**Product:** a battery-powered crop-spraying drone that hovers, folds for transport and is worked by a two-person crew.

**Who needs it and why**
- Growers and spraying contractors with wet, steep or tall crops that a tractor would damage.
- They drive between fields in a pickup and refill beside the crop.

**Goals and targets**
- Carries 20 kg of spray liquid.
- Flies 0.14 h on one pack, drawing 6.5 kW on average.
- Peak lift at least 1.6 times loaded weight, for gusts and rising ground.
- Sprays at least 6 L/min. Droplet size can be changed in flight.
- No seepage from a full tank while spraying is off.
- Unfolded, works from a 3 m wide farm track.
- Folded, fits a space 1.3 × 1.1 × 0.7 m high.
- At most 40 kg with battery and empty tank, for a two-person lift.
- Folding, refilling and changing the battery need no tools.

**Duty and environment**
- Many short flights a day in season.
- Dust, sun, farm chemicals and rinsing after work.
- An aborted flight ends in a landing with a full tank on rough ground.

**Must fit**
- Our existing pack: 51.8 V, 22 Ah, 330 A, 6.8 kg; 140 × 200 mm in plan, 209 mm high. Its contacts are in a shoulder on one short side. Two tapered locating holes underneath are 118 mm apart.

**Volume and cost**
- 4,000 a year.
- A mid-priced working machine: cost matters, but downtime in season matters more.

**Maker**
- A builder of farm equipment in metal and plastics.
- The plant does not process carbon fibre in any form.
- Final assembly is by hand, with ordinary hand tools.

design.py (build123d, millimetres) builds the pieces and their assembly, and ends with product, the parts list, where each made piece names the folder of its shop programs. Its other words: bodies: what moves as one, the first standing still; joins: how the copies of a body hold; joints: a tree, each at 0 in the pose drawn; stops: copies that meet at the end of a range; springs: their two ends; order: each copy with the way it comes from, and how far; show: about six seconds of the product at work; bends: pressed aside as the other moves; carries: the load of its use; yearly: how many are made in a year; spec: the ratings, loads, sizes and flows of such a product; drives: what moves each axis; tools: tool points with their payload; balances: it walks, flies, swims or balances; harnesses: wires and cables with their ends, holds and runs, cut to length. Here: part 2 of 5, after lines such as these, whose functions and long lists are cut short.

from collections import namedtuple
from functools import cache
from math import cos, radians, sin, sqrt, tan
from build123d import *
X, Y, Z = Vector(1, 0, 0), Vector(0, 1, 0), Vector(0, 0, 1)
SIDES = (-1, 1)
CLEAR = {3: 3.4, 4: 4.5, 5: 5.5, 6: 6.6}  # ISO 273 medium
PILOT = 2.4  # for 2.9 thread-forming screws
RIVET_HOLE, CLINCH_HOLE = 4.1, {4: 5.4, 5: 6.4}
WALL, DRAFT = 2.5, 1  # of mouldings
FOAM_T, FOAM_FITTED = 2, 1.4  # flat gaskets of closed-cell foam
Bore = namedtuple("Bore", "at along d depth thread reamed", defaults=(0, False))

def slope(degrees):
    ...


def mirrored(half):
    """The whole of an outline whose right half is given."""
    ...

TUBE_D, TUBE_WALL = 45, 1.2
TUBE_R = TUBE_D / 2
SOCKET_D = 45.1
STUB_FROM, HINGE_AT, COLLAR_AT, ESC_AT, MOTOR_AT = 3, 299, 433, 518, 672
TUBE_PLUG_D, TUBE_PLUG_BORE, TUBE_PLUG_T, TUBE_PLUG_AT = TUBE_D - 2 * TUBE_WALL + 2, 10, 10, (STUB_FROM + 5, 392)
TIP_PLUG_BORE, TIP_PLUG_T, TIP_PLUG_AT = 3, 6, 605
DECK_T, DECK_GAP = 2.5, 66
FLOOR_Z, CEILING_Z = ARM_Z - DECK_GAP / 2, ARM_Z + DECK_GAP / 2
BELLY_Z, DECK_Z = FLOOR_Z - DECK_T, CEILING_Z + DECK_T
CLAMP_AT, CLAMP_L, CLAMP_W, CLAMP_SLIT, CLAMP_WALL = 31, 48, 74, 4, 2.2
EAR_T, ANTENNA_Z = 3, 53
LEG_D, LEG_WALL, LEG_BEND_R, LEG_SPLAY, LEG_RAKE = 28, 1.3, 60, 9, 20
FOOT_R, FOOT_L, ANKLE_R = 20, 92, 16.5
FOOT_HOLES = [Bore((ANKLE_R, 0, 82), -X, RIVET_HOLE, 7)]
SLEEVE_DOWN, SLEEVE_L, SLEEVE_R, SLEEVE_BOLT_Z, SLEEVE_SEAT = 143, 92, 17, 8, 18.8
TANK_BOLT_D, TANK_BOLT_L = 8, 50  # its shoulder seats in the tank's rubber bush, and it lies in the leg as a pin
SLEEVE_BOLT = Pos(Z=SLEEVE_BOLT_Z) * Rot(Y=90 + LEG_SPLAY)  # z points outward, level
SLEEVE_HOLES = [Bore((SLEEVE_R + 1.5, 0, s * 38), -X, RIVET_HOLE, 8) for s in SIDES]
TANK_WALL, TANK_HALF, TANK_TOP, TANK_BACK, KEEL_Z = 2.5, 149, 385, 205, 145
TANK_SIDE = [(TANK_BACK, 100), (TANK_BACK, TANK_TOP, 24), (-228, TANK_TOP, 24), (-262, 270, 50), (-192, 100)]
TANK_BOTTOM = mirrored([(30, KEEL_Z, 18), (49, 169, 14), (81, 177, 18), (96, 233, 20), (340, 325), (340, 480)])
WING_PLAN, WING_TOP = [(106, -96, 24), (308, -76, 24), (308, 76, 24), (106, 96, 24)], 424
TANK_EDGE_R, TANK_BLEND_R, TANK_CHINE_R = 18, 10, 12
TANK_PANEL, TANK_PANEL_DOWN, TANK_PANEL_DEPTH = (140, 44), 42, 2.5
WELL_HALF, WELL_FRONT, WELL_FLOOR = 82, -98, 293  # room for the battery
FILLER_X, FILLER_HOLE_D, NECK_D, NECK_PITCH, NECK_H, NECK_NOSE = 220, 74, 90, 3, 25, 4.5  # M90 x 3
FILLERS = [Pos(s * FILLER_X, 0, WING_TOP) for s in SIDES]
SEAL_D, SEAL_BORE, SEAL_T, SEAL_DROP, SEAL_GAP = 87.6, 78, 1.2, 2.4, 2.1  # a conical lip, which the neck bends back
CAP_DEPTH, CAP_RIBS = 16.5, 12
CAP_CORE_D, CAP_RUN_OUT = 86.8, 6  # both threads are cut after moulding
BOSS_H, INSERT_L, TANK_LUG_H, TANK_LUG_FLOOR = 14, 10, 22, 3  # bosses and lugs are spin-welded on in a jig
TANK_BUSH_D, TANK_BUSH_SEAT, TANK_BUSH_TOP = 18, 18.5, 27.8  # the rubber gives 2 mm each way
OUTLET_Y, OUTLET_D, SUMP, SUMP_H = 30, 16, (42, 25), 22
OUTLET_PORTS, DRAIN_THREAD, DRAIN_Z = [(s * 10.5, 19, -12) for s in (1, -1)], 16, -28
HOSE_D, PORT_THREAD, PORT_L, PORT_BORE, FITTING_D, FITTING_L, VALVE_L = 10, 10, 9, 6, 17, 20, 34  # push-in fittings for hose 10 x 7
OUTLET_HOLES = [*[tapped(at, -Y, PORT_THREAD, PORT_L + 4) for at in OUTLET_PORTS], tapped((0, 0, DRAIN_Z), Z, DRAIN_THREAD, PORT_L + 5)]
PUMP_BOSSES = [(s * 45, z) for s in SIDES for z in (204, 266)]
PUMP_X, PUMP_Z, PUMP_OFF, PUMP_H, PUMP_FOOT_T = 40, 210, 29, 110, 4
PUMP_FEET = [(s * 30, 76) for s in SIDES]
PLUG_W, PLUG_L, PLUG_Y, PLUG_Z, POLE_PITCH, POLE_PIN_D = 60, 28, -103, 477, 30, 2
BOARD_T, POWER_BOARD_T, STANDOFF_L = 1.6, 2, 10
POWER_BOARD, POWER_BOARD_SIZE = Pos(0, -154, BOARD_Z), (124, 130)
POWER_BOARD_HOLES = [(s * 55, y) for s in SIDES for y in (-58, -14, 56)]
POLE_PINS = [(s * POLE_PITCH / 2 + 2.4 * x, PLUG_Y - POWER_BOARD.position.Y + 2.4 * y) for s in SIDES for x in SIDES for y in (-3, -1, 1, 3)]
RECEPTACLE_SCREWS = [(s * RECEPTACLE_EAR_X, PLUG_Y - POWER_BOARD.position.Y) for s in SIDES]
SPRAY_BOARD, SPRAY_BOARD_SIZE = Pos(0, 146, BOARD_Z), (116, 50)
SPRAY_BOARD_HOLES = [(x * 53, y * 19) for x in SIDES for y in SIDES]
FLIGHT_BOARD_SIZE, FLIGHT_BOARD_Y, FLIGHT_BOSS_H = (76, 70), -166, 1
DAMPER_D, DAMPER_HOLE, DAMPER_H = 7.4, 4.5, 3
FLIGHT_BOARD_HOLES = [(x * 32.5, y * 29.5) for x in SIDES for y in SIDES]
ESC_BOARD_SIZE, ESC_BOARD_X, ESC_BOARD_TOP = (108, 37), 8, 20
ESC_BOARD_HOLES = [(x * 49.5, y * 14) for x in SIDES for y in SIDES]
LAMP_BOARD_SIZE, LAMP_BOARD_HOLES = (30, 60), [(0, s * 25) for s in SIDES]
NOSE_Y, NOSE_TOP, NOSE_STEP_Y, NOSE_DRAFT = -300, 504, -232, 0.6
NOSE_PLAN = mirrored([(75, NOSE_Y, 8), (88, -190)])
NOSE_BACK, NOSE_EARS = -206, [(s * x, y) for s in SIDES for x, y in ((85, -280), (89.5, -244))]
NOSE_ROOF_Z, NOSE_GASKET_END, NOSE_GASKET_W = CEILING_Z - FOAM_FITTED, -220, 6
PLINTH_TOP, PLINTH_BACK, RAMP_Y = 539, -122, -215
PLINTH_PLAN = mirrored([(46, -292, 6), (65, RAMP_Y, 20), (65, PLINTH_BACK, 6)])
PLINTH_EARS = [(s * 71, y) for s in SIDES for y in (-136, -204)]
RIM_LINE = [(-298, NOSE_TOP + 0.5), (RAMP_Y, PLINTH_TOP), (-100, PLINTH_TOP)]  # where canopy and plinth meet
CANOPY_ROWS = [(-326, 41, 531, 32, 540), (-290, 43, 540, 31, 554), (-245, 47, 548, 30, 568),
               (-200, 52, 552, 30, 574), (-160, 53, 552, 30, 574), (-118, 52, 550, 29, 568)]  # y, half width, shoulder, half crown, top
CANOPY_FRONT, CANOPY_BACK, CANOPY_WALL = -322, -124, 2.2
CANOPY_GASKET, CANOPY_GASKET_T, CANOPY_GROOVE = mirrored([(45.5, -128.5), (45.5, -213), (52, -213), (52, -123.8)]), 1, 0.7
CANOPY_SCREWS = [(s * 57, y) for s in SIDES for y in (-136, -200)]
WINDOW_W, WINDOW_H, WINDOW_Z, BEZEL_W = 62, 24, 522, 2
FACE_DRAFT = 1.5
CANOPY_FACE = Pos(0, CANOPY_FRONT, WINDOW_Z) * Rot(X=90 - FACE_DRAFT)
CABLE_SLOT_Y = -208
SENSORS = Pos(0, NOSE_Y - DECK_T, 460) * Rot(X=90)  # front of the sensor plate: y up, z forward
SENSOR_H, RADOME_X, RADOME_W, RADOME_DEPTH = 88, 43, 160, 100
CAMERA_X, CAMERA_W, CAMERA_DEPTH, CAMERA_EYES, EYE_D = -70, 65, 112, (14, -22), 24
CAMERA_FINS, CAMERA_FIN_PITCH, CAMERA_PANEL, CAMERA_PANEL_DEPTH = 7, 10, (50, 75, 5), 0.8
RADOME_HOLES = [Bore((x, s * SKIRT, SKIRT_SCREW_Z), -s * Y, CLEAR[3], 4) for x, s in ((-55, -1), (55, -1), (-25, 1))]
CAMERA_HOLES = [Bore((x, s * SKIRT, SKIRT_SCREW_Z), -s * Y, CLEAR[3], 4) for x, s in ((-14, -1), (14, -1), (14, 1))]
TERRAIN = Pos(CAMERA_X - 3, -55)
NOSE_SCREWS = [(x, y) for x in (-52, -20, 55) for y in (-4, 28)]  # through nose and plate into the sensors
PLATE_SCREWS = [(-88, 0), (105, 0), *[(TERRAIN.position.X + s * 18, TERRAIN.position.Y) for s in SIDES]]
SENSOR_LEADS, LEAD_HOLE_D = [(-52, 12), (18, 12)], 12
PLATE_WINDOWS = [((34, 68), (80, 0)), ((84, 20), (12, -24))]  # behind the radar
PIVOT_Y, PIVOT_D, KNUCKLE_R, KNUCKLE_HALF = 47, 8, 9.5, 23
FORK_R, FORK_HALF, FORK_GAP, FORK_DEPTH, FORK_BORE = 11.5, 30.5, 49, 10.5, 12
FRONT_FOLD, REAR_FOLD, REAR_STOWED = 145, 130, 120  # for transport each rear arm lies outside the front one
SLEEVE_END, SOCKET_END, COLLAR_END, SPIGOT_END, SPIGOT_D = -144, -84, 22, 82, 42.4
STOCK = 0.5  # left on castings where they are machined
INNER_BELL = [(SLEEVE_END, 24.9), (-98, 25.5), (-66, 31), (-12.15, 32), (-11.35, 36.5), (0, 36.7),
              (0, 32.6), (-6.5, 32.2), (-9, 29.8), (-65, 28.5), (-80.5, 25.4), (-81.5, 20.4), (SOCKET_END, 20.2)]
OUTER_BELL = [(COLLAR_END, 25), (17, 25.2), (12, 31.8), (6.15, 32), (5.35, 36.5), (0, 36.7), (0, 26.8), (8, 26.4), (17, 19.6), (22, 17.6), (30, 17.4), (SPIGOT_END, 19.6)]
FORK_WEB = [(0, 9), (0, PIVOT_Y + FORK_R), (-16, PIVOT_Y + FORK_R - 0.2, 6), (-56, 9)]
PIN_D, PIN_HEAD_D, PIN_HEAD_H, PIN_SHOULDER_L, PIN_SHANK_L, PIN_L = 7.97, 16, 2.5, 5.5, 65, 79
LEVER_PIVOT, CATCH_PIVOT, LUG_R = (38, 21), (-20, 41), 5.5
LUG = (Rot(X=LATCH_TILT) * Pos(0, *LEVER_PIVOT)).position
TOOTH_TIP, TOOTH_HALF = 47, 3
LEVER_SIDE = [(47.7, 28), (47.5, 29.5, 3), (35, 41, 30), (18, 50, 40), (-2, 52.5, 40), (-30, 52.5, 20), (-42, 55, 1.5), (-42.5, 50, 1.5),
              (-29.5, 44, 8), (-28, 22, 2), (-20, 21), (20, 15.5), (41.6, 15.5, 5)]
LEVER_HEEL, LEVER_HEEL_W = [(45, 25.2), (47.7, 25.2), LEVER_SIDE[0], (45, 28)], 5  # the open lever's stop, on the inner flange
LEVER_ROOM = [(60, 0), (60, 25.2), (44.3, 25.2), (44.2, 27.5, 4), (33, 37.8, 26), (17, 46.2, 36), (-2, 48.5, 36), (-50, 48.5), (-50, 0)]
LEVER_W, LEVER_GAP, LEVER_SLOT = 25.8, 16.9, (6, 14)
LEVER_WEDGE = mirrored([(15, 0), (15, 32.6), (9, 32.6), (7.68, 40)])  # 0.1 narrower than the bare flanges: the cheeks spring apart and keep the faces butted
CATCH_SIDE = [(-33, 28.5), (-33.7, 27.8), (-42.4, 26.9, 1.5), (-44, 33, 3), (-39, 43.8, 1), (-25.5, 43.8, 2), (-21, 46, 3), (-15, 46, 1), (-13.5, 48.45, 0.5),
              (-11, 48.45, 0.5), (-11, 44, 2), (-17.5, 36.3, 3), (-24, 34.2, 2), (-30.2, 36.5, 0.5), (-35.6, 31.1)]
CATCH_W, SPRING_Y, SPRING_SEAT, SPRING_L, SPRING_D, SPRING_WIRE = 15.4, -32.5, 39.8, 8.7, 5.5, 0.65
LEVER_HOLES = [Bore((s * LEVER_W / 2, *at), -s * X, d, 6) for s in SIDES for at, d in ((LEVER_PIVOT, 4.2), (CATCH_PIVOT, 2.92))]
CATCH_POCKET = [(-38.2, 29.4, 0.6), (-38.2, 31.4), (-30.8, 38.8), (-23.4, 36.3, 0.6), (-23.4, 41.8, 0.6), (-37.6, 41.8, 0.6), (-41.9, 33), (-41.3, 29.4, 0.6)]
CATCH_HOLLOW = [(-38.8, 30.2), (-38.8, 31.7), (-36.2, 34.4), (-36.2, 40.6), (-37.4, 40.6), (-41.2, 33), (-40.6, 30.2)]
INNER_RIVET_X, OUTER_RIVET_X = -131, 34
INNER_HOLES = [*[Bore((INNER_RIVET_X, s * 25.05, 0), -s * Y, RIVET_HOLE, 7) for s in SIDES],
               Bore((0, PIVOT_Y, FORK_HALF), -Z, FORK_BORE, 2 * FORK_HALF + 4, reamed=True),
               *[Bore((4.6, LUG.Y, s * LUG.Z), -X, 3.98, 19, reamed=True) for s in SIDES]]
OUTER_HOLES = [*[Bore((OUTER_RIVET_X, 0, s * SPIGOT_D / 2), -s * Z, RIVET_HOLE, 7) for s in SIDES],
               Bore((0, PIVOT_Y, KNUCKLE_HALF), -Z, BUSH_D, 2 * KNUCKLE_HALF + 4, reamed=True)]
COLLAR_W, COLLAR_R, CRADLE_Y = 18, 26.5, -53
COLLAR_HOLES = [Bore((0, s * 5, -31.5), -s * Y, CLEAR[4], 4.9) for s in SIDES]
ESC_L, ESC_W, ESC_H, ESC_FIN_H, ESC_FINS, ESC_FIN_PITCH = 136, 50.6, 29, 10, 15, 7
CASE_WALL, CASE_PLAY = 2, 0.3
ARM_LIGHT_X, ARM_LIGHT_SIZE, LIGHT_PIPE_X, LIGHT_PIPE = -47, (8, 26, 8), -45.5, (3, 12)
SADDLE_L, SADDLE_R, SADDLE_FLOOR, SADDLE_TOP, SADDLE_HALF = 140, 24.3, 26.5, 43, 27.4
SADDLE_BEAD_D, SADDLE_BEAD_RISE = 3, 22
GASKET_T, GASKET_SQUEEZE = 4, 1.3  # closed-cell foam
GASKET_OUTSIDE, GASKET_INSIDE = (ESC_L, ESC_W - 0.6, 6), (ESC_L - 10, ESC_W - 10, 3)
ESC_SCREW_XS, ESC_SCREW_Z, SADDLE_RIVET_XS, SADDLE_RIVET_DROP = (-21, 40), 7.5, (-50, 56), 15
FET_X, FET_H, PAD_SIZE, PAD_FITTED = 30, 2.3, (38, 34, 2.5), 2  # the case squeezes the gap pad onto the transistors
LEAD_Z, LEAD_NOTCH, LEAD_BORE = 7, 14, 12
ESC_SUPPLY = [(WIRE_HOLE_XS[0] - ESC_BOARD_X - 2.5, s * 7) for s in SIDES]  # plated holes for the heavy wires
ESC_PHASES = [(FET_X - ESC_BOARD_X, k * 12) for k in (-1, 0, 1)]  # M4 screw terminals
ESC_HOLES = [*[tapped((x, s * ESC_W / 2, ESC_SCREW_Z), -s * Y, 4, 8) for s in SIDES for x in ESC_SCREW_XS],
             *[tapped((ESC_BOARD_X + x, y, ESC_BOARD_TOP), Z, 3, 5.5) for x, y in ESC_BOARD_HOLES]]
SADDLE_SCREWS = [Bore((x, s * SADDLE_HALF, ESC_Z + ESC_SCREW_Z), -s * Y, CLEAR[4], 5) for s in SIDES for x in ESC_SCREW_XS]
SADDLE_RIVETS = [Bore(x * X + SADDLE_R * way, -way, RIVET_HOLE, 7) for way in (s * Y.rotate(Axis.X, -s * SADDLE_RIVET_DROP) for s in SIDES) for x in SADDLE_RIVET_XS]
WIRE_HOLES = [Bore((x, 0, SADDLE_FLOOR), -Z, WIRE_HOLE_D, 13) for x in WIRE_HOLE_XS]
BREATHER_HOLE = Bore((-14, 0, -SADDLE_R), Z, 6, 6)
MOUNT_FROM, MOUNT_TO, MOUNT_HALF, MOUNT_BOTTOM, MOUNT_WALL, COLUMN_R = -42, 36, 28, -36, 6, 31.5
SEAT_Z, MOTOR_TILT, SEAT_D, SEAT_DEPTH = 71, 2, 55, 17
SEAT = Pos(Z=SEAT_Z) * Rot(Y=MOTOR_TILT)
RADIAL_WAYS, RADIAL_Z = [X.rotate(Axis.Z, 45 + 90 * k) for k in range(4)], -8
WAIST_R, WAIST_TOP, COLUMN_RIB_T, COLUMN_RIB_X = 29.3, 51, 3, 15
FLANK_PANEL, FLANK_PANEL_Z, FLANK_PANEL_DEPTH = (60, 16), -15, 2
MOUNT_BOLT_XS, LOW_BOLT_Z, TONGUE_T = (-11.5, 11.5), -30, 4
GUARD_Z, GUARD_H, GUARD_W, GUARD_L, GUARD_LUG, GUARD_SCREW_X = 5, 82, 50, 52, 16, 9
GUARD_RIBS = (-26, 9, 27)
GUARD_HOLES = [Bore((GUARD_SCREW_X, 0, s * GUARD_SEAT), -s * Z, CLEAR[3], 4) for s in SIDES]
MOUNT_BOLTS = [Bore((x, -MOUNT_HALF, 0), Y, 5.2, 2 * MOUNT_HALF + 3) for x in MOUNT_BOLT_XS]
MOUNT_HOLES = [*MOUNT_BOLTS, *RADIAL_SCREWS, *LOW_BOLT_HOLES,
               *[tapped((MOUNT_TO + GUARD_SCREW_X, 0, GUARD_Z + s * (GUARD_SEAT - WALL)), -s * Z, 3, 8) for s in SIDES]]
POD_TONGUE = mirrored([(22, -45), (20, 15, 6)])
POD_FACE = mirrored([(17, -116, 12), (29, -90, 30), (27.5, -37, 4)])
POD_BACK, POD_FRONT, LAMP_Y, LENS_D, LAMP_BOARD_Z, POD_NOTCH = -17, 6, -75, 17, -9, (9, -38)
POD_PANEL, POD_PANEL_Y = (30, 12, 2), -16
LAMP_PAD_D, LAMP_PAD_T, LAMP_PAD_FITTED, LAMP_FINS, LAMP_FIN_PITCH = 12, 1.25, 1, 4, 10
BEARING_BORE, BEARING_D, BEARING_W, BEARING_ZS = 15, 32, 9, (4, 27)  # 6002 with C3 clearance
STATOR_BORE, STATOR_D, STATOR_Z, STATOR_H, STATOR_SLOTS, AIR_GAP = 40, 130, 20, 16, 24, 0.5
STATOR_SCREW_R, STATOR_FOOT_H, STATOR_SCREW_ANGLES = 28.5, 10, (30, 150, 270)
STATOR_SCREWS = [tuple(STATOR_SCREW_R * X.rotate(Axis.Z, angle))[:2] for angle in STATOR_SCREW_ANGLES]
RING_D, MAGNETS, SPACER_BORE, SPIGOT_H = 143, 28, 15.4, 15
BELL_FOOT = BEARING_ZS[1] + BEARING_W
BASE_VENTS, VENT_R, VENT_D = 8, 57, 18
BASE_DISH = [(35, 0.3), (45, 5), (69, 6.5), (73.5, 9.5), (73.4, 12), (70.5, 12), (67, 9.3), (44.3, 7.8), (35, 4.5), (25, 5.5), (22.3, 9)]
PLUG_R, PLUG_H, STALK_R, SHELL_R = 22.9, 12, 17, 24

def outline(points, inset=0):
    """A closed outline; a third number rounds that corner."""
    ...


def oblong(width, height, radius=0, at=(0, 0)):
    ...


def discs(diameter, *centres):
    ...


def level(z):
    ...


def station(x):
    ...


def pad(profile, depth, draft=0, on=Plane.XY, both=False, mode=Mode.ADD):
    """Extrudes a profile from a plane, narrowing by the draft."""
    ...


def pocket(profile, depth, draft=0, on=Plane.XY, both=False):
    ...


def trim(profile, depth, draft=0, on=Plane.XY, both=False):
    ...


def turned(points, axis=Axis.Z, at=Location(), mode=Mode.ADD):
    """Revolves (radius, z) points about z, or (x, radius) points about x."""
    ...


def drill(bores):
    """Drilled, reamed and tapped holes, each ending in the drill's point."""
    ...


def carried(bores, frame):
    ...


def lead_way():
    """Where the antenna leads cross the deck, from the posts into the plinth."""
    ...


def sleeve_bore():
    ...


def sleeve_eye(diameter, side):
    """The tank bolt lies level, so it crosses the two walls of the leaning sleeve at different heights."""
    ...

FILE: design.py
@cache
def leg_sleeve_moulding():
    end, band = SLEEVE_L / 2, SLEEVE_R + 1.5
    with BuildPart() as sleeve:
        for s in SIDES:
            pad(sleeve_eye(15, s), s * (SLEEVE_SEAT + 3), on=Plane.YZ)
        trim(discs(SLEEVE_L), SLEEVE_SEAT, on=Plane(SLEEVE_BOLT), both=True)
        turned([(0, -end), (band, -end), (band, 14 - end), (SLEEVE_R, 17 - end), (SLEEVE_R, end - 17), (band, end - 14), (band, end), (0, end)])
        for hole in SLEEVE_HOLES:
            pad(discs(9, (-band, hole.at[2])), 2, 3, Plane.XZ, both=True)
        turned([(0, end), *sleeve_bore(), (0, -end)], mode=Mode.SUBTRACT)
        for s in SIDES:
            pocket(sleeve_eye(TANK_BOLT_D + 1.6, s), -s * SLEEVE_R, 0.55, station(s * (SLEEVE_SEAT + 3)))
    return sleeve.part


def make_leg_sleeve():
    with BuildPart() as sleeve:
        add(leg_sleeve_moulding())
        drill(SLEEVE_HOLES)
    return sleeve.part


def make_foot():
    """The origin is the centre of its ball."""
    with BuildPart() as foot:
        Sphere(FOOT_R)
        turned([(0, 0), (17.5, 0), (ANKLE_R, 30), (ANKLE_R, FOOT_L, 1), (0, FOOT_L)])
        pad(oblong(8, 14, 3, (0, FOOT_HOLES[0].at[2])), -7, 8, station(3 - ANKLE_R))
        pocket(discs(LEG_D - 0.6), FOOT_L)
        pocket(discs(18), -9, 10)
        drill(FOOT_HOLES)
    return foot.part


# Tank

@cache
def tank_form(inset):
    """The tank's outside, or with the wall as inset its inside."""
    with BuildPart() as trunk:
        extrude(Plane.YZ * outline(TANK_SIDE, inset), TANK_HALF - inset, both=True)
        flanks = trunk.faces().filter_by(Axis.X).edges()
        fillet([e for e in flanks if e.center().Z > KEEL_Z], TANK_EDGE_R - inset)
    with BuildPart() as wing:
        extrude(level(KEEL_Z) * outline(WING_PLAN, inset), WING_TOP - KEEL_Z - inset)
        fillet(wing.edges().group_by(Axis.Z)[-1], TANK_EDGE_R - inset)
        mirror(about=Plane.YZ)
    with BuildPart() as well:
        with Locations((0, WELL_FRONT - inset, WELL_FLOOR - inset)):
            Box(2 * (WELL_HALF + inset), 400, 200, align=(Align.CENTER, Align.MIN, Align.MIN))
        fillet(well.edges(), TANK_CHINE_R + inset)
    with BuildPart() as form:
        add([trunk.part, wing.part])
        trim(outline(TANK_BOTTOM, inset), 300, on=Plane.XZ, both=True)
        fillet(creases(form.part, hollow=True), TANK_BLEND_R + inset)
        fillet(creases(form.part), TANK_CHINE_R - inset)
        add(well.part, mode=Mode.SUBTRACT)
        fillet(creases(form.part), TANK_BLEND_R - inset)
        top, chin = (Vector(0, y, z) for y, z, _ in TANK_SIDE[2:4])
        down = (chin - top).normalized()
        brow = Plane(top + down * TANK_PANEL_DOWN, x_dir=X, z_dir=X.cross(down))
        pocket(oblong(TANK_PANEL[0] + inset, TANK_PANEL[1] + inset, 12), TANK_PANEL_DEPTH, 55, brow.offset(inset))
    return form.part


def creases(part, hollow=False):
    """The sharp edges of a part: its ridges, or its valleys."""
    neighbours, found = {}, []
    for face in part.faces():
        for edge in face.edges():
            neighbours.setdefault(edge, []).append(face)
    for edge, faces in neighbours.items():
        if len(faces) == 2:
            a, b = (f.normal_at(edge @ 0.5) for f in faces)
            if a.get_angle(b) > 5 and part.is_inside(edge @ 0.5 + (a - b).normalized() * 0.5) == hollow:
                found.append(edge)
    return found


def make_tank():
    with BuildPart() as tank:
        add(tank_form(0))
        add(tank_form(TANK_WALL), mode=Mode.SUBTRACT)
        for filler in FILLERS:
            pocket(discs(FILLER_HOLE_D), 2 * TANK_WALL, on=Plane(filler), both=True)
        pocket(discs(OUTLET_D, (0, OUTLET_Y)), 2 * TANK_WALL, on=level(KEEL_Z), both=True)
    return tank.part


def insert_hole(mouth):
    """Under the size of the insert's knurl, which melts its way in."""
    return [(3.44, mouth), (3.32, mouth - INSERT_L - 2), (0, mouth - INSERT_L - 2)]


def make_tank_boss():
    with BuildPart() as boss:
        turned([(0, 0), (12, 0), (11.9, 3), (7.3, 3, 1), (7, BOSS_H), *insert_hole(BOSS_H)])
    return boss.part


def make_tank_lug():
    """A cup for the rubber bush on which the tank hangs."""
    bore = TANK_BUSH_D / 2 - 0.1
    with BuildPart() as lug:
        turned([(0, 0), (16, 0), (15.9, TANK_LUG_FLOOR), (bore + 2.8, TANK_LUG_FLOOR, 1), (bore + 2.4, TANK_LUG_H), (bore, TANK_LUG_H), (bore - 0.3, TANK_LUG_FLOOR), (0, TANK_LUG_FLOOR)])
    return lug.part


def make_filler_neck():
    r, shoulder = NECK_D / 2, NECK_H - NECK_NOSE
    with BuildPart() as neck:
        turned([(r - 4.6, 0), (r + 9, 0), (r + 8.95, 4), (r + 0.16, 4), (r, shoulder), (r - 2, shoulder + 0.5), (r - 2.1, NECK_H), (r - 4.3, NECK_H)])
    return neck.part


def filler_cap_moulding():
    """z = 0 is the face that presses on the seal."""
    r = NECK_D / 2
    with BuildPart() as cap:
        turned([(0, 3), (r + 2.7, 3, 2), (r + 3.2, -CAP_DEPTH), (CAP_CORE_D / 2 + 0.16, -CAP_DEPTH), (CAP_CORE_D / 2, 0), (0, 0)])
        with PolarLocations(r + 3.8, CAP_RIBS):
            pad(oblong(5, 3, 1), CAP_DEPTH, DRAFT, level(-CAP_DEPTH))
        pocket(discs(6), 3)
    return cap.part


def make_filler_cap():
    with BuildPart() as cap:
        add(filler_cap_moulding())
        pocket(discs(NECK_D), -CAP_DEPTH, on=level(-CAP_RUN_OUT))
    return cap.part


def make_cap_seal():
    """z = 0 lies under the cap's top."""
    rim, lip = SEAL_D / 2, SEAL_BORE / 2
    with BuildPart() as seal:
        turned([(rim, 0), (rim - 1.2, 0), (lip, -SEAL_DROP), (lip, -SEAL_DROP - SEAL_T), (rim - 1.2, -SEAL_T), (rim, -SEAL_T)])
    return seal.part


def make_strainer():
    """Hangs by its rim in the filler hole."""
    r, depth = FILLER_HOLE_D / 2, 50
    with BuildPart() as strainer:
        turned([(0, -depth), (r - 4, -depth, 3), (r - 0.3, 0), (r + 2.4, 0), (r + 2.3, 1.6), (r - 1.8, 1.6), (r - 5.5, 1.6 - depth, 1.5), (0, 1.6 - depth)])
        with GridLocations(4, 23, 10, 2):
            pocket(oblong(1.6, 17), 1.6, on=level(-depth))
        pad(oblong(20, 2.6, 1), depth + 16, 0.55, level(1.6 - depth))  # tab to lift it by
    return strainer.part


@cache
def tank_outlet_moulding():
    """A sump with a port for each pump and a drain; z = 0 is welded to the keel."""
    ports, face = [(x, z) for x, _, z in OUTLET_PORTS], OUTLET_PORTS[0][1]
    with BuildPart() as outlet:
        pad(oblong(*SUMP, 4), -SUMP_H, DRAFT)
        pad(discs(FITTING_D - 1, *ports), -PORT_L, DRAFT, Plane.XZ.offset(PORT_L - face))
        pad(discs(DRAIN_THREAD + 7), DRAIN_Z + SUMP_H, DRAFT, level(-SUMP_H))
        pocket(oblong(SUMP[0] - 6, SUMP[1] - 6, 2), 3 - SUMP_H, DRAFT)
        pocket(discs(PORT_THREAD - 2, *ports), PORT_L + 3, DRAFT, Plane.XZ.offset(-face))
        pocket(discs(DRAIN_THREAD - 2), DRAIN_Z, DRAFT)
    return outlet.part


def make_tank_outlet():
    with BuildPart() as outlet:
        add(tank_outlet_moulding())
        drill(OUTLET_HOLES)
    return outlet.part


def pump_plate_blank():
    with BuildSketch() as blank:
        add(outline(mirrored([(58, 192, 8), (80, 276, 8), (80, 296, 8)])))
        add(oblong(56, 54, 8, (0, 238)), mode=Mode.SUBTRACT)
        add(discs(CLEAR[6], *PUMP_BOSSES), mode=Mode.SUBTRACT)
        add(discs(CLINCH_HOLE[4], *[(s * PUMP_X + x, PUMP_Z + z) for s in SIDES for x, z in PUMP_FEET]), mode=Mode.SUBTRACT)
    return blank.sketch


def make_pump_plate():
    with BuildPart() as plate:
        extrude(pump_plate_blank(), DECK_T)
    return plate.part


# Nose

@cache
def nose_form(inset):
    """Its front wall is square outside, for the sensor plate."""
    lean = slope(NOSE_DRAFT) * bool(inset)
    side = [(NOSE_Y - 9 * lean, FLOOR_Z - 9), (NOSE_Y + (NOSE_TOP - FLOOR_Z) * lean, NOSE_TOP, 4), (NOSE_STEP_Y - 1, NOSE_TOP), (NOSE_STEP_Y, NOSE_ROOF_Z), (-150, NOSE_ROOF_Z), (-150, FLOOR_Z - 9)]
    with BuildPart() as form:
        pad(outline([(x, y - 2 * (y == NOSE_Y), *r) for x, y, *r in NOSE_PLAN], inset), DECK_GAP, DRAFT, level(FLOOR_Z))
        trim(outline(side, inset), 100, on=Plane.YZ, both=True)
    return form.part


def nose_holes():
    return carried([Bore((x, y, -DECK_T), -Z, d, 4) for d, centres in ((CLEAR[4], NOSE_SCREWS), (LEAD_HOLE_D, SENSOR_LEADS)) for x, y in centres], SENSORS)


def nose_half(y):
    """The nose's half width at the deck."""
    (front, front_y, _), (back, back_y) = NOSE_PLAN[:2]
    return front + (back - front) * (y - front_y + 2) / (back_y - front_y + 2)


def nose_gasket_plan():
    outside = [(nose_half(y) + 1.5, y) for y in (NOSE_Y, NOSE_GASKET_END)]
    return outline(mirrored(outside + [(nose_half(y) + 1.5 - NOSE_GASKET_W, y) for y in (NOSE_GASKET_END, NOSE_Y + NOSE_GASKET_W)]))


def make_nose_gasket():
    with BuildPart() as gasket:
        pad(nose_gasket_plan(), FOAM_T)
    return gasket.part


def make_roof_gasket():
    with BuildPart() as gasket:
        pad(oblong(2 * round(nose_half(NOSE_GASKET_END)), NOSE_GASKET_END - NOSE_STEP_Y, 1, (0, (NOSE_GASKET_END + NOSE_STEP_Y) / 2)), FOAM_T)
    return gasket.part


def make_nose_shell():
    with BuildPart() as shell:
        add(nose_form(0))
        for x, y in NOSE_EARS[2:]:
            pad(oblong(2 * x + 12, 14, 5, (0, y)), EAR_T, DRAFT, level(FLOOR_Z))
        add(nose_form(WALL), mode=Mode.SUBTRACT)
        pocket(outline([(NOSE_BACK, FLOOR_Z), (NOSE_BACK - 4, DECK_Z), (-140, DECK_Z), (-140, FLOOR_Z)]), 100, on=Plane.YZ, both=True)
        pocket(discs(CLEAR[4], *NOSE_EARS), EAR_T, on=level(FLOOR_Z))
        pocket(nose_gasket_plan(), FOAM_FITTED, on=level(FLOOR_Z))
        drill(nose_holes())
    return shell.part


@cache
def plinth_form(inset):
    with BuildPart() as form:
        pad(outline(PLINTH_PLAN, inset), PLINTH_TOP - NOSE_TOP + 5, DRAFT, level(NOSE_TOP - 5))
        trim(outline([*RIM_LINE, (-100, FLOOR_Z), (RIM_LINE[0][0], FLOOR_Z)], inset), 100, on=Plane.YZ, both=True)
    return form.part


def plinth_seat():
    """What the plinth stands on, seen from the side: the nose's roof, then the deck."""
    return outline([(-400, FLOOR_Z), (-400, NOSE_TOP), (NOSE_STEP_Y - 3, NOSE_TOP), (NOSE_STEP_Y - 1.5, DECK_Z), (0, DECK_Z), (0, FLOOR_Z)])


def make_plinth():
    board_bosses = [(x, FLIGHT_BOARD_Y + y) for x, y in FLIGHT_BOARD_HOLES]
    with BuildPart() as plinth:
        add(plinth_form(0))
        for x, y in PLINTH_EARS[2:]:
            pad(oblong(2 * x + 12, 14, 5, (0, y)), EAR_T, DRAFT, level(DECK_Z))
        add(plinth_form(WALL), mode=Mode.SUBTRACT)
        pocket(plinth_seat(), 100, on=Plane.YZ, both=True)
        pad(discs(DAMPER_D, *board_bosses), FLIGHT_BOSS_H, DRAFT, level(PLINTH_TOP))
        pad(discs(6.4, *board_bosses), -8, DRAFT, level(PLINTH_TOP - 2))
        pad(discs(6.4, *CANOPY_SCREWS), -8, DRAFT, level(PLINTH_TOP - 2))
        pocket(discs(PILOT, *board_bosses), -9, on=level(PLINTH_TOP + FLIGHT_BOSS_H))
        pocket(discs(PILOT, *CANOPY_SCREWS), -8, on=level(PLINTH_TOP))
        pocket(oblong(56, 11, 4, (0, CABLE_SLOT_Y)), -WALL, on=level(PLINTH_TOP))
        pocket(lead_way(), 6, 5, level(DECK_Z))
        pocket(discs(CLEAR[4], *PLINTH_EARS), EAR_T, on=level(DECK_Z))
        pocket(outline(CANOPY_GASKET), -CANOPY_GROOVE, on=level(PLINTH_TOP))
    return plinth.part


def make_canopy_gasket():
    with BuildPart() as gasket:
        pad(outline(CANOPY_GASKET), CANOPY_GASKET_T)
    return gasket.part


@cache
def canopy_form(inset):
    side = [*[(CANOPY_FRONT + (z - WINDOW_Z) * slope(FACE_DRAFT), z) for z in (480, 590)], (CANOPY_BACK - 6, 590), (CANOPY_BACK + 6, 480)]
    with BuildPart() as form:
        loft([Plane.XZ.offset(-y) * outline(mirrored([(half, 490), (half - 2.5, shoulder, 7), (crown, top, 8)]), inset) for y, half, shoulder, crown, top in CANOPY_ROWS])
        trim(outline(side, inset), 100, on=Plane.YZ, both=True)
    return form.part


def canopy_seat():
    """All that lies under the canopy's rim, seen from the side."""
    return outline([(-400, FLOOR_Z), (-400, RIM_LINE[0][1]), *RIM_LINE[:2], (0, PLINTH_TOP), (0, FLOOR_Z)])


def window_opening(grow=0):
    return oblong(WINDOW_W + 2 * grow, WINDOW_H + 2 * grow, 4 + grow, (0, WINDOW_Z))


def make_canopy():
    with BuildPart() as canopy:
        add(canopy_form(0))
        pad(oblong(127, 87, 8, (0, -170)), WALL, 2, level(PLINTH_TOP))
        add(canopy_form(CANOPY_WALL), mode=Mode.SUBTRACT)
        pocket(canopy_seat(), 100, on=Plane.YZ, both=True)
        pocket(window_opening(), CANOPY_WALL + 0.4, on=Plane.XZ.offset(-CANOPY_FRONT), both=True)
        pocket(Pos(Y=-WINDOW_Z) * window_opening(BEZEL_W), -0.8, 45, Plane(CANOPY_FACE))
        pocket(discs(3.2, *CANOPY_SCREWS), WALL, on=level(PLINTH_TOP))
    return canopy.part


def make_status_window():
    """z = 0 is bonded to the inside of the canopy's face."""
    with BuildPart() as window:
        pad(oblong(WINDOW_W + 4, WINDOW_H + 3, 7), -1.2, 3)
        pad(oblong(WINDOW_W - 0.3, WINDOW_H - 0.3, 4), 1.4, 3)
    return window.part


def sensor_plate_blank():
    left, right, half = CAMERA_X - CAMERA_W / 2, RADOME_X + RADOME_W / 2, SENSOR_H / 2
    with BuildSketch() as blank:
        add(outline([(left, half, 9), (left, -65, 6), (-44, -65, 6), (-44, -half, 3), (right, -half, 11), (right, half, 11)]))
        add(discs(CLEAR[4], *NOSE_SCREWS, *PLATE_SCREWS), mode=Mode.SUBTRACT)
        add(discs(LEAD_HOLE_D, *SENSOR_LEADS, TERRAIN), mode=Mode.SUBTRACT)
        for size, at in PLATE_WINDOWS:
            add(oblong(*size, 6, at), mode=Mode.SUBTRACT)
    return blank.sketch


def make_sensor_plate():
    with BuildPart() as plate:
        extrude(sensor_plate_blank(), DECK_T)
    return plate.part


@cache
def radome_form(inset):
    with BuildPart() as form:
        pad(oblong(RADOME_W - 2 * inset, SENSOR_H - 2 * inset), RADOME_DEPTH - inset, DRAFT)
        fillet(form.edges().filter_by(Axis.X).group_by(Axis.Z)[-1], 41 - inset)
        fillet([e for e in creases(form.part) if e.center().Z > 1], 11 - inset)
    return form.part


def make_radome():
    with BuildPart() as radome:
        add(radome_form(0))
        add(radome_form(WALL), mode=Mode.SUBTRACT)
        drill(RADOME_HOLES)
    return radome.part


@cache
def camera_form(inset):
    with BuildPart() as form:
        pad(oblong(CAMERA_W - 2 * inset, SENSOR_H - 2 * inset, 11 - inset), CAMERA_DEPTH - inset, DRAFT)
        fillet(form.edges().group_by(Axis.Z)[-1], 4 - inset)
    return form.part


def make_camera_housing():
    with BuildPart() as housing:
        add(camera_form(0))
        with GridLocations(0, CAMERA_FIN_PITCH, 1, CAMERA_FINS):
            pad(oblong(14, 3.4, at=(-CAMERA_W / 2 - 2, 0)), CAMERA_DEPTH - 18, 0.6)
        add(camera_form(WALL), mode=Mode.SUBTRACT)
        pocket(oblong(*CAMERA_PANEL), -CAMERA_PANEL_DEPTH, 20, level(CAMERA_DEPTH))
        pad(discs(EYE_D + 5, *[(0, y) for y in CAMERA_EYES]), 1 + CAMERA_PANEL_DEPTH, 20, level(CAMERA_DEPTH - CAMERA_PANEL_DEPTH))
        pocket(discs(EYE_D, *[(0, y) for y in CAMERA_EYES]), -5, DRAFT, level(CAMERA_DEPTH + 1))
        drill(CAMERA_HOLES)
    return housing.part


def board(size, holes, thickness=BOARD_T, hole_d=3.2):
    with BuildPart() as laminate:
        pad(oblong(*size, 3), thickness)
        pocket(discs(hole_d, *holes), thickness)
    return laminate.part


def make_power_board():
    with BuildPart() as laminate:
        add(board(POWER_BOARD_SIZE, POWER_BOARD_HOLES + RECEPTACLE_SCREWS, POWER_BOARD_T))
        pocket(discs(POLE_PIN_D, *POLE_PINS), POWER_BOARD_T)
    return laminate.part


def make_spray_board():
    return board(SPRAY_BOARD_SIZE, SPRAY_BOARD_HOLES)


def make_flight_board():
    return board(FLIGHT_BOARD_SIZE, FLIGHT_BOARD_HOLES, hole_d=DAMPER_HOLE)


def make_controller_board():
    with BuildPart() as laminate:
        add(board(ESC_BOARD_SIZE, ESC_BOARD_HOLES))
        pocket(discs(4.4, *ESC_SUPPLY), BOARD_T)
        pocket(discs(4.3, *ESC_PHASES), BOARD_T)
    return laminate.part


def make_lamp_board():
    return board(LAMP_BOARD_SIZE, LAMP_BOARD_HOLES)


# Arms

def tube(start, end, bores):
    with BuildPart() as length:
        with BuildSketch(station(start)):
            Circle(TUBE_R)
            Circle(TUBE_R - TUBE_WALL, mode=Mode.SUBTRACT)
        extrude(amount=end - start)
        drill(bores)
    return length.part


def stub_tube_holes():
    return [Bore((CLAMP_AT, 0, TUBE_R), -Z, 5.1, 4), *[Bore((HINGE_AT + INNER_RIVET_X, s * TUBE_R, 0), -s * Y, RIVET_HOLE, 4) for s in SIDES]]


def make_stub_tube():
    return tube(STUB_FROM, HINGE_AT + SOCKET_END, stub_tube_holes())


def arm_tube_holes():
    rivets = [Bore((HINGE_AT + OUTER_RIVET_X, 0, s * TUBE_R), -s * Z, RIVET_HOLE, 4) for s in SIDES]
    tip_lead = Bore((MOTOR_AT, 0, -TUBE_R), Z, 16, 6)
    return [*rivets, tip_lead, *carried([*SADDLE_RIVETS, *WIRE_HOLES, BREATHER_HOLE], Pos(ESC_AT)), *carried(MOUNT_BOLTS, Pos(MOTOR_AT))]


def make_arm_tube():
    return tube(HINGE_AT + COLLAR_END, MOTOR_AT + MOUNT_TO, arm_tube_holes())


def make_tube_plug():
    """Grips the loom, and keeps spray from running along the tube to the boards."""
    return ring(TUBE_PLUG_BORE, TUBE_PLUG_D, TUBE_PLUG_T)  # each plug is slit, and is pushed in together with its lead


def make_tip_plug():
    return ring(TIP_PLUG_BORE, TUBE_PLUG_D, TIP_PLUG_T)


def fork_gap():
    with BuildSketch() as gap:
        add(oblong(60, FORK_GAP - 2 * STOCK, at=(PIVOT_Y, 0)))
        Circle(INNER_BELL[5][1], mode=Mode.SUBTRACT)
    return gap.sketch


@cache
def inner_knuckle_casting():
    lug_reach = sqrt(LUG.Y ** 2 + LUG.Z ** 2)
    with BuildPart() as fork:
        with BuildSketch():
            add(outline(FORK_WEB))
            add(discs(2 * FORK_R, (0, PIVOT_Y)))
        extrude(amount=FORK_HALF + 1, both=True)
        trim(outline([(-60, 1.2 - FORK_HALF), (0, -FORK_HALF), (12, 0.2 - FORK_HALF), (12, FORK_HALF - 0.2), (0, FORK_HALF), (-60, FORK_HALF - 1.2)]), -70, on=Plane.XZ)
        pocket(fork_gap(), -22, 1.5, station(22 - FORK_DEPTH + STOCK))
        pocket(oblong(52, FORK_GAP + 4, at=(PIVOT_Y, 0)), 45, 1.5, station(-60))
    with BuildPart() as casting:
        add(fork.part)
        turned([(SLEEVE_END, 0), *INNER_BELL[:6], (0, 0)], Axis.X)
        for s in SIDES:
            radial = Plane((0, 0, 0), x_dir=(0, LUG.Y, s * LUG.Z), z_dir=X)
            pad(oblong(lug_reach - 31, 6.5, at=((lug_reach + 31) / 2, 0)), -10.6, DRAFT, radial)
            pad(discs(2 * LUG_R, (lug_reach, 0)), -10.6, DRAFT, radial)
            pad(discs(2 * LUG_R - 0.4, (lug_reach, 0)), 4.6, 2, radial)
            turned([(0, -10.6), (1.8, -10.6), (1.4, 0), (1.65, 4.6), (0, 4.6)], at=radial.location * Pos(lug_reach), mode=Mode.SUBTRACT)
        pad(oblong(14, 2 * TOOTH_HALF, 0.6, (7 - TOOTH_TIP, 0)), -10.6, DRAFT, Plane.YZ)
        turned([(SLEEVE_END, 0), (0, 0), *INNER_BELL[6:], (SOCKET_END, TUBE_R - 1.1), (SLEEVE_END, TUBE_R - 0.3)], Axis.X, mode=Mode.SUBTRACT)
    return casting.part


def make_inner_knuckle():
    with BuildPart() as knuckle:
        add(inner_knuckle_casting())
        turned([(SLEEVE_END, 0), (SLEEVE_END, SOCKET_D / 2 + 0.5), (SLEEVE_END + 0.5, SOCKET_D / 2), (SOCKET_END, SOCKET_D / 2), (SOCKET_END, 0)], Axis.X, mode=Mode.SUBTRACT)
        pocket(oblong(40, FORK_GAP, 4, (PIVOT_Y - FORK_R + 20, 0)), 30, on=station(-FORK_DEPTH))
        drill(INNER_HOLES)
    return knuckle.part

@cache
def outer_knuckle_casting(fold):
    """A flat on its web meets the floor of the fork at that angle."""
    half = KNUCKLE_HALF
    stop = [tuple((Pos(0, PIVOT_Y) * Rot(Z=180 - fold) * Pos(FORK_DEPTH, y)).position)[:2] for y in (0, -9)]
    with BuildPart() as casting:
        extrude(outline([(0, 10), (0, PIVOT_Y + KNUCKLE_R), (3.5, PIVOT_Y + KNUCKLE_R - 0.1), *stop, (20.5, 24), (21, 10)]), KNUCKLE_HALF, both=True)
        trim(oblong(100, 2 * KNUCKLE_HALF - 0.2, at=(PIVOT_Y, 0)), 30, DRAFT, Plane.YZ)
        pocket(oblong(100, 2 * KNUCKLE_HALF - 12, at=(PIVOT_Y, 0)), -25, 1.5, station(30))
        turned([(0, -half), (KNUCKLE_R - 2, -half), (KNUCKLE_R, 4 - half), (KNUCKLE_R, half - 4), (KNUCKLE_R - 2, half), (0, half)], at=Pos(0, PIVOT_Y))
        turned([(0, 0), (SPIGOT_END, 0), (SPIGOT_END, SPIGOT_D / 2 + 0.3), (COLLAR_END, SPIGOT_D / 2 + 1), *OUTER_BELL[:6]], Axis.X)
        turned([(0, 0), *OUTER_BELL[6:], (SPIGOT_END, 0)], Axis.X, mode=Mode.SUBTRACT)
        turned([(0, -half), (4.4, -half), (3.9, 0), (4.4, half), (0, half)], at=Pos(0, PIVOT_Y), mode=Mode.SUBTRACT)
    return casting.part


def outer_knuckle(fold):
    r = SPIGOT_D / 2
    with BuildPart() as knuckle:
        add(outer_knuckle_casting(fold))
        turned([(COLLAR_END, r), (SPIGOT_END - 0.5, r), (SPIGOT_END, r - 0.5), (SPIGOT_END, r + 3), (COLLAR_END, r + 3)], Axis.X, mode=Mode.SUBTRACT)
        drill(OUTER_HOLES)
    return knuckle.part


def make_front_knuckle():
    return outer_knuckle(FRONT_FOLD)


def make_rear_knuckle():
    return outer_knuckle(REAR_FOLD)


def pin_profile(stock=0, thread_d=PIVOT_D):
    """Head, shoulder for the upper jaw, shank for the bushes, thread."""
    shank, shoulder, head = PIN_D / 2 + stock, (FORK_BORE - PIVOT_D + PIN_D) / 2 + stock, PIN_HEAD_D / 2
    return [(0, -PIN_L), (3.2, -PIN_L), (thread_d / 2, thread_d / 2 - 3.2 - PIN_L), (thread_d / 2, -PIN_SHANK_L), (shank, 1 - PIN_SHANK_L), (shank, -PIN_SHOULDER_L),
            (shoulder - 0.5, -PIN_SHOULDER_L), (shoulder, 0.5 - PIN_SHOULDER_L), (shoulder, 0), (head, 0), (head, PIN_HEAD_H - 0.6), (head - 0.6, PIN_HEAD_H), (0, PIN_HEAD_H)]


def make_hinge_pin():
    with BuildPart() as pin:
        turned(pin_profile())
    return pin.part


def lever_channel():
    """The room between the lever's cheeks, with the wedge that draws the flanges together."""
    with BuildPart() as channel:
        extrude(Plane.YZ * outline(LEVER_ROOM), LEVER_W, both=True)
        trim(oblong(LEVER_GAP, 130), 60, 0.6)
        turned(LEVER_WEDGE, Axis.X)
    return channel.part


def make_latch_lever():
    with BuildPart() as lever:
        extrude(Plane.YZ * outline(LEVER_SIDE), LEVER_W, both=True)
        trim(oblong(LEVER_W, 130), 60, 0.8)
        add(lever_channel(), mode=Mode.SUBTRACT)
        pad(outline(LEVER_HEEL), LEVER_HEEL_W / 2, on=Plane.YZ, both=True)
        pad(discs(3.6, (0, SPRING_Y)), -2.5, 8, level(SPRING_SEAT + SPRING_L + 0.5))
        pocket(oblong(*LEVER_SLOT, 2.5, (0, 1)), -10, 2, level(54))
        drill(LEVER_HOLES)
    return lever.part


def make_safety_catch():
    with BuildPart() as catch:
        pad(outline(CATCH_SIDE), CATCH_W / 2, 0.6, Plane.YZ, both=True)
        for s in SIDES:
            pocket(outline(CATCH_POCKET), -s * 4.2, 2, station(s * CATCH_W / 2))
            for hollow in (outline(CATCH_HOLLOW), oblong(4.6, 3, 0.6, (-26.1, 39.9))):
                pocket(hollow, -s * 6.2, 1, station(s * CATCH_W / 2))
            pocket(discs(3.25, CATCH_PIVOT), -s * CATCH_W / 2, 0.55, station(s * CATCH_W / 2))
        pocket(discs(SPRING_D + 0.6, (0, SPRING_Y)), -5, DRAFT, level(SPRING_SEAT + 5))
    return catch.part


def make_catch_spring():
    with BuildPart() as spring:
        pad(discs(SPRING_D), SPRING_L)
        pocket(discs(SPRING_D - 2 * SPRING_WIRE), SPRING_L)
    return spring.part


def make_arm_collar():
    """A slit ring with a buffer cradle on the side away from the hinge pin."""
    half = COLLAR_W / 2
    with BuildPart() as collar:
        pad(discs(2 * COLLAR_R), half, DRAFT, Plane.YZ, both=True)
        pad(outline([(-21, -13), (-30, -17), (-41, -24, 1.5), (-44, -19), (-44, 19), (-41, 24, 1.5), (-30, 17), (-21, 13)]), half, DRAFT, Plane.YZ, both=True)
        pad(oblong(10, 14, 1, (0, -30)), half, 0.5, Plane.YZ, both=True)
        for y in (0, CRADLE_Y):
            turned([(-half, 0), (-half, TUBE_R + 0.1), (0, TUBE_R), (half, TUBE_R + 0.1), (half, 0)], Axis.X, Pos(Y=y), Mode.SUBTRACT)
        pocket(outline([(-half, -1.1), (0, -1), (half, -1.1), (half, 1.1), (0, 1), (-half, 1.1)]), -40)
        for s in SIDES:
            pocket(outline([(y - COLLAR_R, z, 1) for y, z in mirrored([(4, -12), (1.4, 0), (4, 12)])]), -s * 7.5, DRAFT, station(s * half))
        drill(COLLAR_HOLES)
    return collar.part


def saddle_section():
    inside, bead = ESC_W / 2 + CASE_PLAY, (SADDLE_R - 0.5) * X.rotate(Axis.Z, SADDLE_BEAD_RISE)
    with BuildSketch() as section:
        Circle(SADDLE_R)
        add(discs(SADDLE_BEAD_D, *[(s * bead.X, bead.Y) for s in SIDES]))
        add(outline(mirrored([(12.5, 18), (12.5, SADDLE_FLOOR - 1.8, 1.5), (SADDLE_HALF, SADDLE_FLOOR - 1.8, 1.5), (SADDLE_HALF, SADDLE_TOP, 0.5),
                              (inside + 0.6, SADDLE_TOP, 0.5), (inside, SADDLE_TOP - 2), (inside, SADDLE_FLOOR)])))
        Circle(TUBE_R + 0.15, mode=Mode.SUBTRACT)
    return section.sketch


def make_controller_saddle():
    with BuildPart() as saddle:
        extrude(Plane.YZ * saddle_section(), SADDLE_L / 2, both=True)
        drill([*SADDLE_SCREWS, *SADDLE_RIVETS, *WIRE_HOLES, BREATHER_HOLE])
    return saddle.part


@cache
def case_form(inset):
    with BuildPart() as form:
        pad(oblong(ESC_L - 2 * inset, ESC_W - 2 * inset, 6 - inset), ESC_H - inset, DRAFT + inset / 3)
        trim(outline([(-80, -9), (-80, 2), (-42, ESC_H + 9), (80, ESC_H + 9), (80, -9)], inset), ESC_W, on=Plane.XZ, both=True)
    return form.part


def lead_notch():
    return outline(mirrored([(LEAD_NOTCH / 2 + 0.6, 0), (LEAD_NOTCH / 2, LEAD_Z + LEAD_NOTCH / 2, 6)]))


def light_pipe(play=0):
    return oblong(*[size + 2 * play for size in LIGHT_PIPE], 1, (LIGHT_PIPE_X, 0))


def make_arm_light():
    """The lens on the case's roof, with a light pipe down to the board's LED; z = 0 is bonded to the roof."""
    with BuildPart() as lens:
        pad(oblong(*ARM_LIGHT_SIZE[:2], 3, (ARM_LIGHT_X, 0)), ARM_LIGHT_SIZE[2], 5)
        fillet(lens.edges().group_by(Axis.Z)[-1], 2)
        pad(light_pipe(), ESC_BOARD_TOP + 2.5 - ESC_H, DRAFT)
        pocket(oblong(2.2, ARM_LIGHT_SIZE[1] - 5, 0.8, (ARM_LIGHT_X - 1.2, 0)), 5, 2)
    return lens.part


@cache
def controller_case_casting():
    with BuildPart() as case:
        add(case_form(0))
        with GridLocations(ESC_FIN_PITCH, 0, ESC_FINS, 1):
            pad(oblong(2.8, ESC_W - 3, at=(ESC_BOARD_X, 0)), ESC_FIN_H, 3, level(ESC_H))
        add(case_form(CASE_WALL), mode=Mode.SUBTRACT)
        roof = level(ESC_H - CASE_WALL)
        for x, s in [(x, s) for x in ESC_SCREW_XS for s in SIDES]:
            pad(oblong(9, 5.4, 1.5, (x, s * (ESC_W / 2 - 3.7))), CASE_WALL - ESC_H, DRAFT, roof)
        pad(discs(7, *[(ESC_BOARD_X + x, y) for x, y in ESC_BOARD_HOLES]), ESC_BOARD_TOP + CASE_WALL - ESC_H, 3, roof)
        pad(oblong(PAD_SIZE[0] + 1, PAD_SIZE[1] + 1, 2, (FET_X, 0)), ESC_BOARD_TOP + FET_H + PAD_FITTED + CASE_WALL - ESC_H, 10, roof)
        pocket(light_pipe(0.3), -CASE_WALL, 3, level(ESC_H))
        pocket(lead_notch(), 6, on=station(ESC_L / 2 - 4.5))
    return case.part


def make_controller_case():
    with BuildPart() as case:
        add(controller_case_casting())
        drill(ESC_HOLES)
    return case.part


def make_controller_gasket():
    with BuildPart() as gasket:
        pad(oblong(*GASKET_OUTSIDE), GASKET_T)
        pocket(oblong(*GASKET_INSIDE), GASKET_T)
    return gasket.part


def make_lead_grommet():
    """Fills the notch in the case's end wall, with a lip on each side; x = 0 is the wall's outside."""
    with BuildPart() as grommet:
        pad(lead_notch(), -CASE_WALL - 0.7, on=Plane.YZ)
        for x in (0, -CASE_WALL - 2.2):
            pad(outline(mirrored([(9.5, 0), (9.5, LEAD_Z + 9, 8)])), 1.5, on=station(x))
        pocket(discs(LEAD_BORE, (0, LEAD_Z)), 6, on=Plane.YZ, both=True)
    return grommet.part


def mount_room():
    """The hollow under the column, open below."""
    with BuildPart() as room:
        pad(oblong(MOUNT_TO - MOUNT_FROM - 2 * MOUNT_WALL + 2, 2 * PLUG_R + 0.7, 4, ((MOUNT_FROM + MOUNT_TO) / 2, 0)), 25.5 - MOUNT_BOTTOM, DRAFT, level(MOUNT_BOTTOM))
        trim(outline(mirrored([(30, -40), (30, 8.5), (14.5, 25.5)])), 50, on=Plane.YZ, both=True)
    return room.part


def column_bore():
    return [(0, 12), (22, 12), (22.3, 19.5), (26.2, 24.5, 2), (SEAT_D / 2 - 0.7, SEAT_Z + 1.6), (0, SEAT_Z + 1.6)]


def column_ribs():
    with BuildPart() as ribs:
        for s in SIDES:
            pad(oblong(COLUMN_RIB_T + 1.5, 2 * SEAT_Z, at=(s * COLUMN_RIB_X, 0)), COLUMN_R, 1.5, Plane.XZ, both=True)
        pad(oblong(COLUMN_R, COLUMN_RIB_T, at=(-COLUMN_R, 0)), SEAT_Z)
        turned([(0, 18), (MOUNT_HALF - 2, 18), (COLUMN_R - 0.2, 24), (COLUMN_R - 0.2, WAIST_TOP + 4), (0, WAIST_TOP + 4)], mode=Mode.INTERSECT)
    return ribs.part


@cache
def motor_mount_casting():
    with BuildPart() as casting:
        pad(outline(mirrored([(MOUNT_HALF, MOUNT_BOTTOM), (MOUNT_HALF, 16, 6), (16, 29, 8)])[:3] + [(0, 30), (-16, 29, 8), (-MOUNT_HALF, 16, 6), (-MOUNT_HALF, MOUNT_BOTTOM)]),
            MOUNT_TO - MOUNT_FROM, on=station(MOUNT_FROM))
        trim(oblong(MOUNT_TO - MOUNT_FROM, 2 * MOUNT_HALF + 4, 6, ((MOUNT_FROM + MOUNT_TO) / 2, 0)), 50, both=True)
        turned([(0, 17), (MOUNT_HALF - 2, 17), (WAIST_R, 21), (WAIST_R, WAIST_TOP), (COLUMN_R, WAIST_TOP + 3), (COLUMN_R, SEAT_Z + 1.6), (0, SEAT_Z + 1.6)])
        add(column_ribs())
        for s in SIDES:
            pocket(oblong(*FLANK_PANEL, 3, ((MOUNT_FROM + MOUNT_TO) / 2, FLANK_PANEL_Z)), -s * FLANK_PANEL_DEPTH, 15, Plane.XZ.offset(s * MOUNT_HALF))
            pad(oblong(14, 6.6, 1.5, (0, GUARD_Z + s * (GUARD_H / 2 - WALL - 3.25))), GUARD_LUG + 9, DRAFT, station(MOUNT_TO - 9))
        add(mount_room(), mode=Mode.SUBTRACT)
        turned(column_bore(), mode=Mode.SUBTRACT)
        for x, way in ((MOUNT_FROM, 1), (MOUNT_TO, -1)):
            pocket(discs(TUBE_D - 0.8), way * (MOUNT_WALL + 1), 3, station(x))
    return casting.part


def make_motor_mount():
    r = SEAT_D / 2
    with BuildPart() as mount:
        add(motor_mount_casting())
        turned([(MOUNT_FROM, 0), (MOUNT_FROM, SOCKET_D / 2 + 0.5), (MOUNT_FROM + 0.5, SOCKET_D / 2), (MOUNT_TO + 2, SOCKET_D / 2), (MOUNT_TO + 2, 0)], Axis.X, mode=Mode.SUBTRACT)
        turned([(0, -SEAT_DEPTH), (r, -SEAT_DEPTH), (r, -0.5), (r + 0.5, 0), (40, 0), (40, 5), (0, 5)], at=SEAT, mode=Mode.SUBTRACT)
        drill(MOUNT_HOLES)
    return mount.part


@cache
def guard_form(inset):
    """x = 0 lies against the mount."""
    with BuildPart() as form:
        pad(oblong(GUARD_W - 12 - 2 * inset, GUARD_H - 9 - 2 * inset), GUARD_L - inset, DRAFT, Plane.YZ)
        fillet(form.edges().group_by(Axis.X)[-1].filter_by(Axis.Z), 14 - inset)
        pad(oblong(GUARD_W - 16 - 2 * inset, GUARD_H - 2 * inset, 7 - inset), GUARD_LUG + 8 - inset, DRAFT, Plane.YZ)
    return form.part


def make_tip_guard():
    with BuildPart() as guard:
        add(guard_form(0))
        pad(oblong(GUARD_W, GUARD_H - 2, 9), 3, DRAFT, Plane.YZ)
        for z, plan in [*[(z, [(0, 24), (4, 24), (24, 17)]) for z in GUARD_RIBS], *[(s * (GUARD_H / 2 - 7.4), [(0, 21.5), (GUARD_L + 2, 20, 15)]) for s in SIDES]]:
            with BuildPart(mode=Mode.PRIVATE) as rib:
                pad(outline(plan + [(x, -y, *r) for x, y, *r in reversed(plan)]), 2, on=level(z), both=True)
                trim(oblong(GUARD_W + 4, 2.8, at=(0, z)), GUARD_L + 3, 0.6, Plane.YZ)
            add(rib.part)
        add(guard_form(WALL), mode=Mode.SUBTRACT)
        drill(GUARD_HOLES)
    return guard.part


@cache
def pod_form(inset):
    with BuildPart() as form:
        pad(outline(POD_FACE, inset), POD_FRONT - POD_BACK - inset, 2, level(POD_BACK))
        chamfer(form.edges().group_by(Axis.Z)[-1], 2 - 0.6 * inset)
    return form.part


def make_lamp_pod():
    """z = 0 lies on the side of the mount, and y is up."""
    bosses = [(x, LAMP_Y + y) for x, y in LAMP_BOARD_HOLES]
    with BuildPart() as pod:
        add(pod_form(0))
        pad(outline(POD_TONGUE), TONGUE_T, 5)
        pad(oblong(45, 3, at=(0, MOUNT_BOTTOM - 1.6)), POD_BACK, 1.5)
        add(pod_form(WALL), mode=Mode.SUBTRACT)
        turned([(0, -3.5), (LENS_D / 2 + 2, -3.5), (22, POD_FRONT - WALL), (23.5, POD_FRONT), (22.5, POD_FRONT + 1), (0, POD_FRONT + 1)], at=Pos(Y=LAMP_Y))
        pad(discs(6.4, *bosses), LAMP_BOARD_Z + BOARD_T + 2 - POD_FRONT, DRAFT, level(POD_FRONT - 2))
        turned([(0, -4), (LENS_D / 2 - 0.05, -4), (LENS_D / 2, -1.8), (20, POD_FRONT - 0.7), (20.6, POD_FRONT + 1), (0, POD_FRONT + 1)], at=Pos(Y=LAMP_Y), mode=Mode.SUBTRACT)
        pocket(discs(PILOT, *bosses), 10, 0.55, level(LAMP_BOARD_Z + BOARD_T))
        pocket(discs(CLEAR[5], *[(x, 0) for x in MOUNT_BOLT_XS], (0, LOW_BOLT_Z)), TONGUE_T)
        pocket(oblong(*POD_PANEL, (0, POD_PANEL_Y)), -1, 20, level(TONGUE_T))
        pocket(oblong(7, 8, at=POD_NOTCH), 6, 5, level(POD_BACK))  # way for the lead
    return pod.part


def make_lamp_back():
    """The lamp's heat sink: a pedestal behind the LEDs, fins outside, and two posts that press the board onto the pod's bosses."""
    posts = [(x, LAMP_Y + y) for x, y in LAMP_BOARD_HOLES]
    with BuildPart() as back:
        pad(outline(POD_FACE), -2, DRAFT, level(POD_BACK))
        pad(discs(6.8, *posts), LAMP_BOARD_Z - POD_BACK, DRAFT, level(POD_BACK))
        pad(discs(LAMP_PAD_D + 1, (0, LAMP_Y)), LAMP_BOARD_Z - LAMP_PAD_FITTED - POD_BACK, 3, level(POD_BACK))
        with GridLocations(LAMP_FIN_PITCH, 0, LAMP_FINS, 1):
            pad(oblong(2, 56, at=(0, LAMP_Y)), -3, 4, level(POD_BACK - 2))
        pocket(discs(7, (0, LAMP_Y)), 6, 3, level(POD_BACK - 2))
        pocket(discs(3.7, *posts), -12, 1.5, level(LAMP_BOARD_Z))
    return back.part


# Motors and propellers

@cache
def motor_base_casting():
    r, seat_r, top = SEAT_D / 2, BEARING_D / 2 - STOCK, BELL_FOOT
    with BuildPart() as casting:
        turned([(25, -SPIGOT_H), (r + 0.3, -SPIGOT_H), (r + 0.6, -STOCK), (34, -STOCK), *BASE_DISH, (22, STATOR_Z + STOCK), (20.7, STATOR_Z + STOCK), (20.4, top),
                (seat_r + 0.2, top), (seat_r - 0.2, BEARING_ZS[1] + STOCK), (14.4, BEARING_ZS[1] + STOCK), (14, STATOR_Z), (14.4, BEARING_ZS[0] + BEARING_W - STOCK),
                (seat_r - 0.2, BEARING_ZS[0] + BEARING_W - STOCK), (seat_r + 0.2, BEARING_ZS[0]), (20, BEARING_ZS[0]), (24.5, -1)])
        with PolarLocations(23, len(RADIAL_WAYS), 45):
            pad(oblong(6, 10, 2), -SPIGOT_H - BEARING_ZS[0], DRAFT, level(BEARING_ZS[0]))
        with PolarLocations(STATOR_SCREW_R - 2, len(STATOR_SCREWS), STATOR_SCREW_ANGLES[0]):
            pad(oblong(12.6, 9, 3), STATOR_Z + STOCK - 4.2, 1.5, level(4.2))
        with PolarLocations(VENT_R, BASE_VENTS):
            pocket(discs(VENT_D), 9, 3, level(3))
    return casting.part
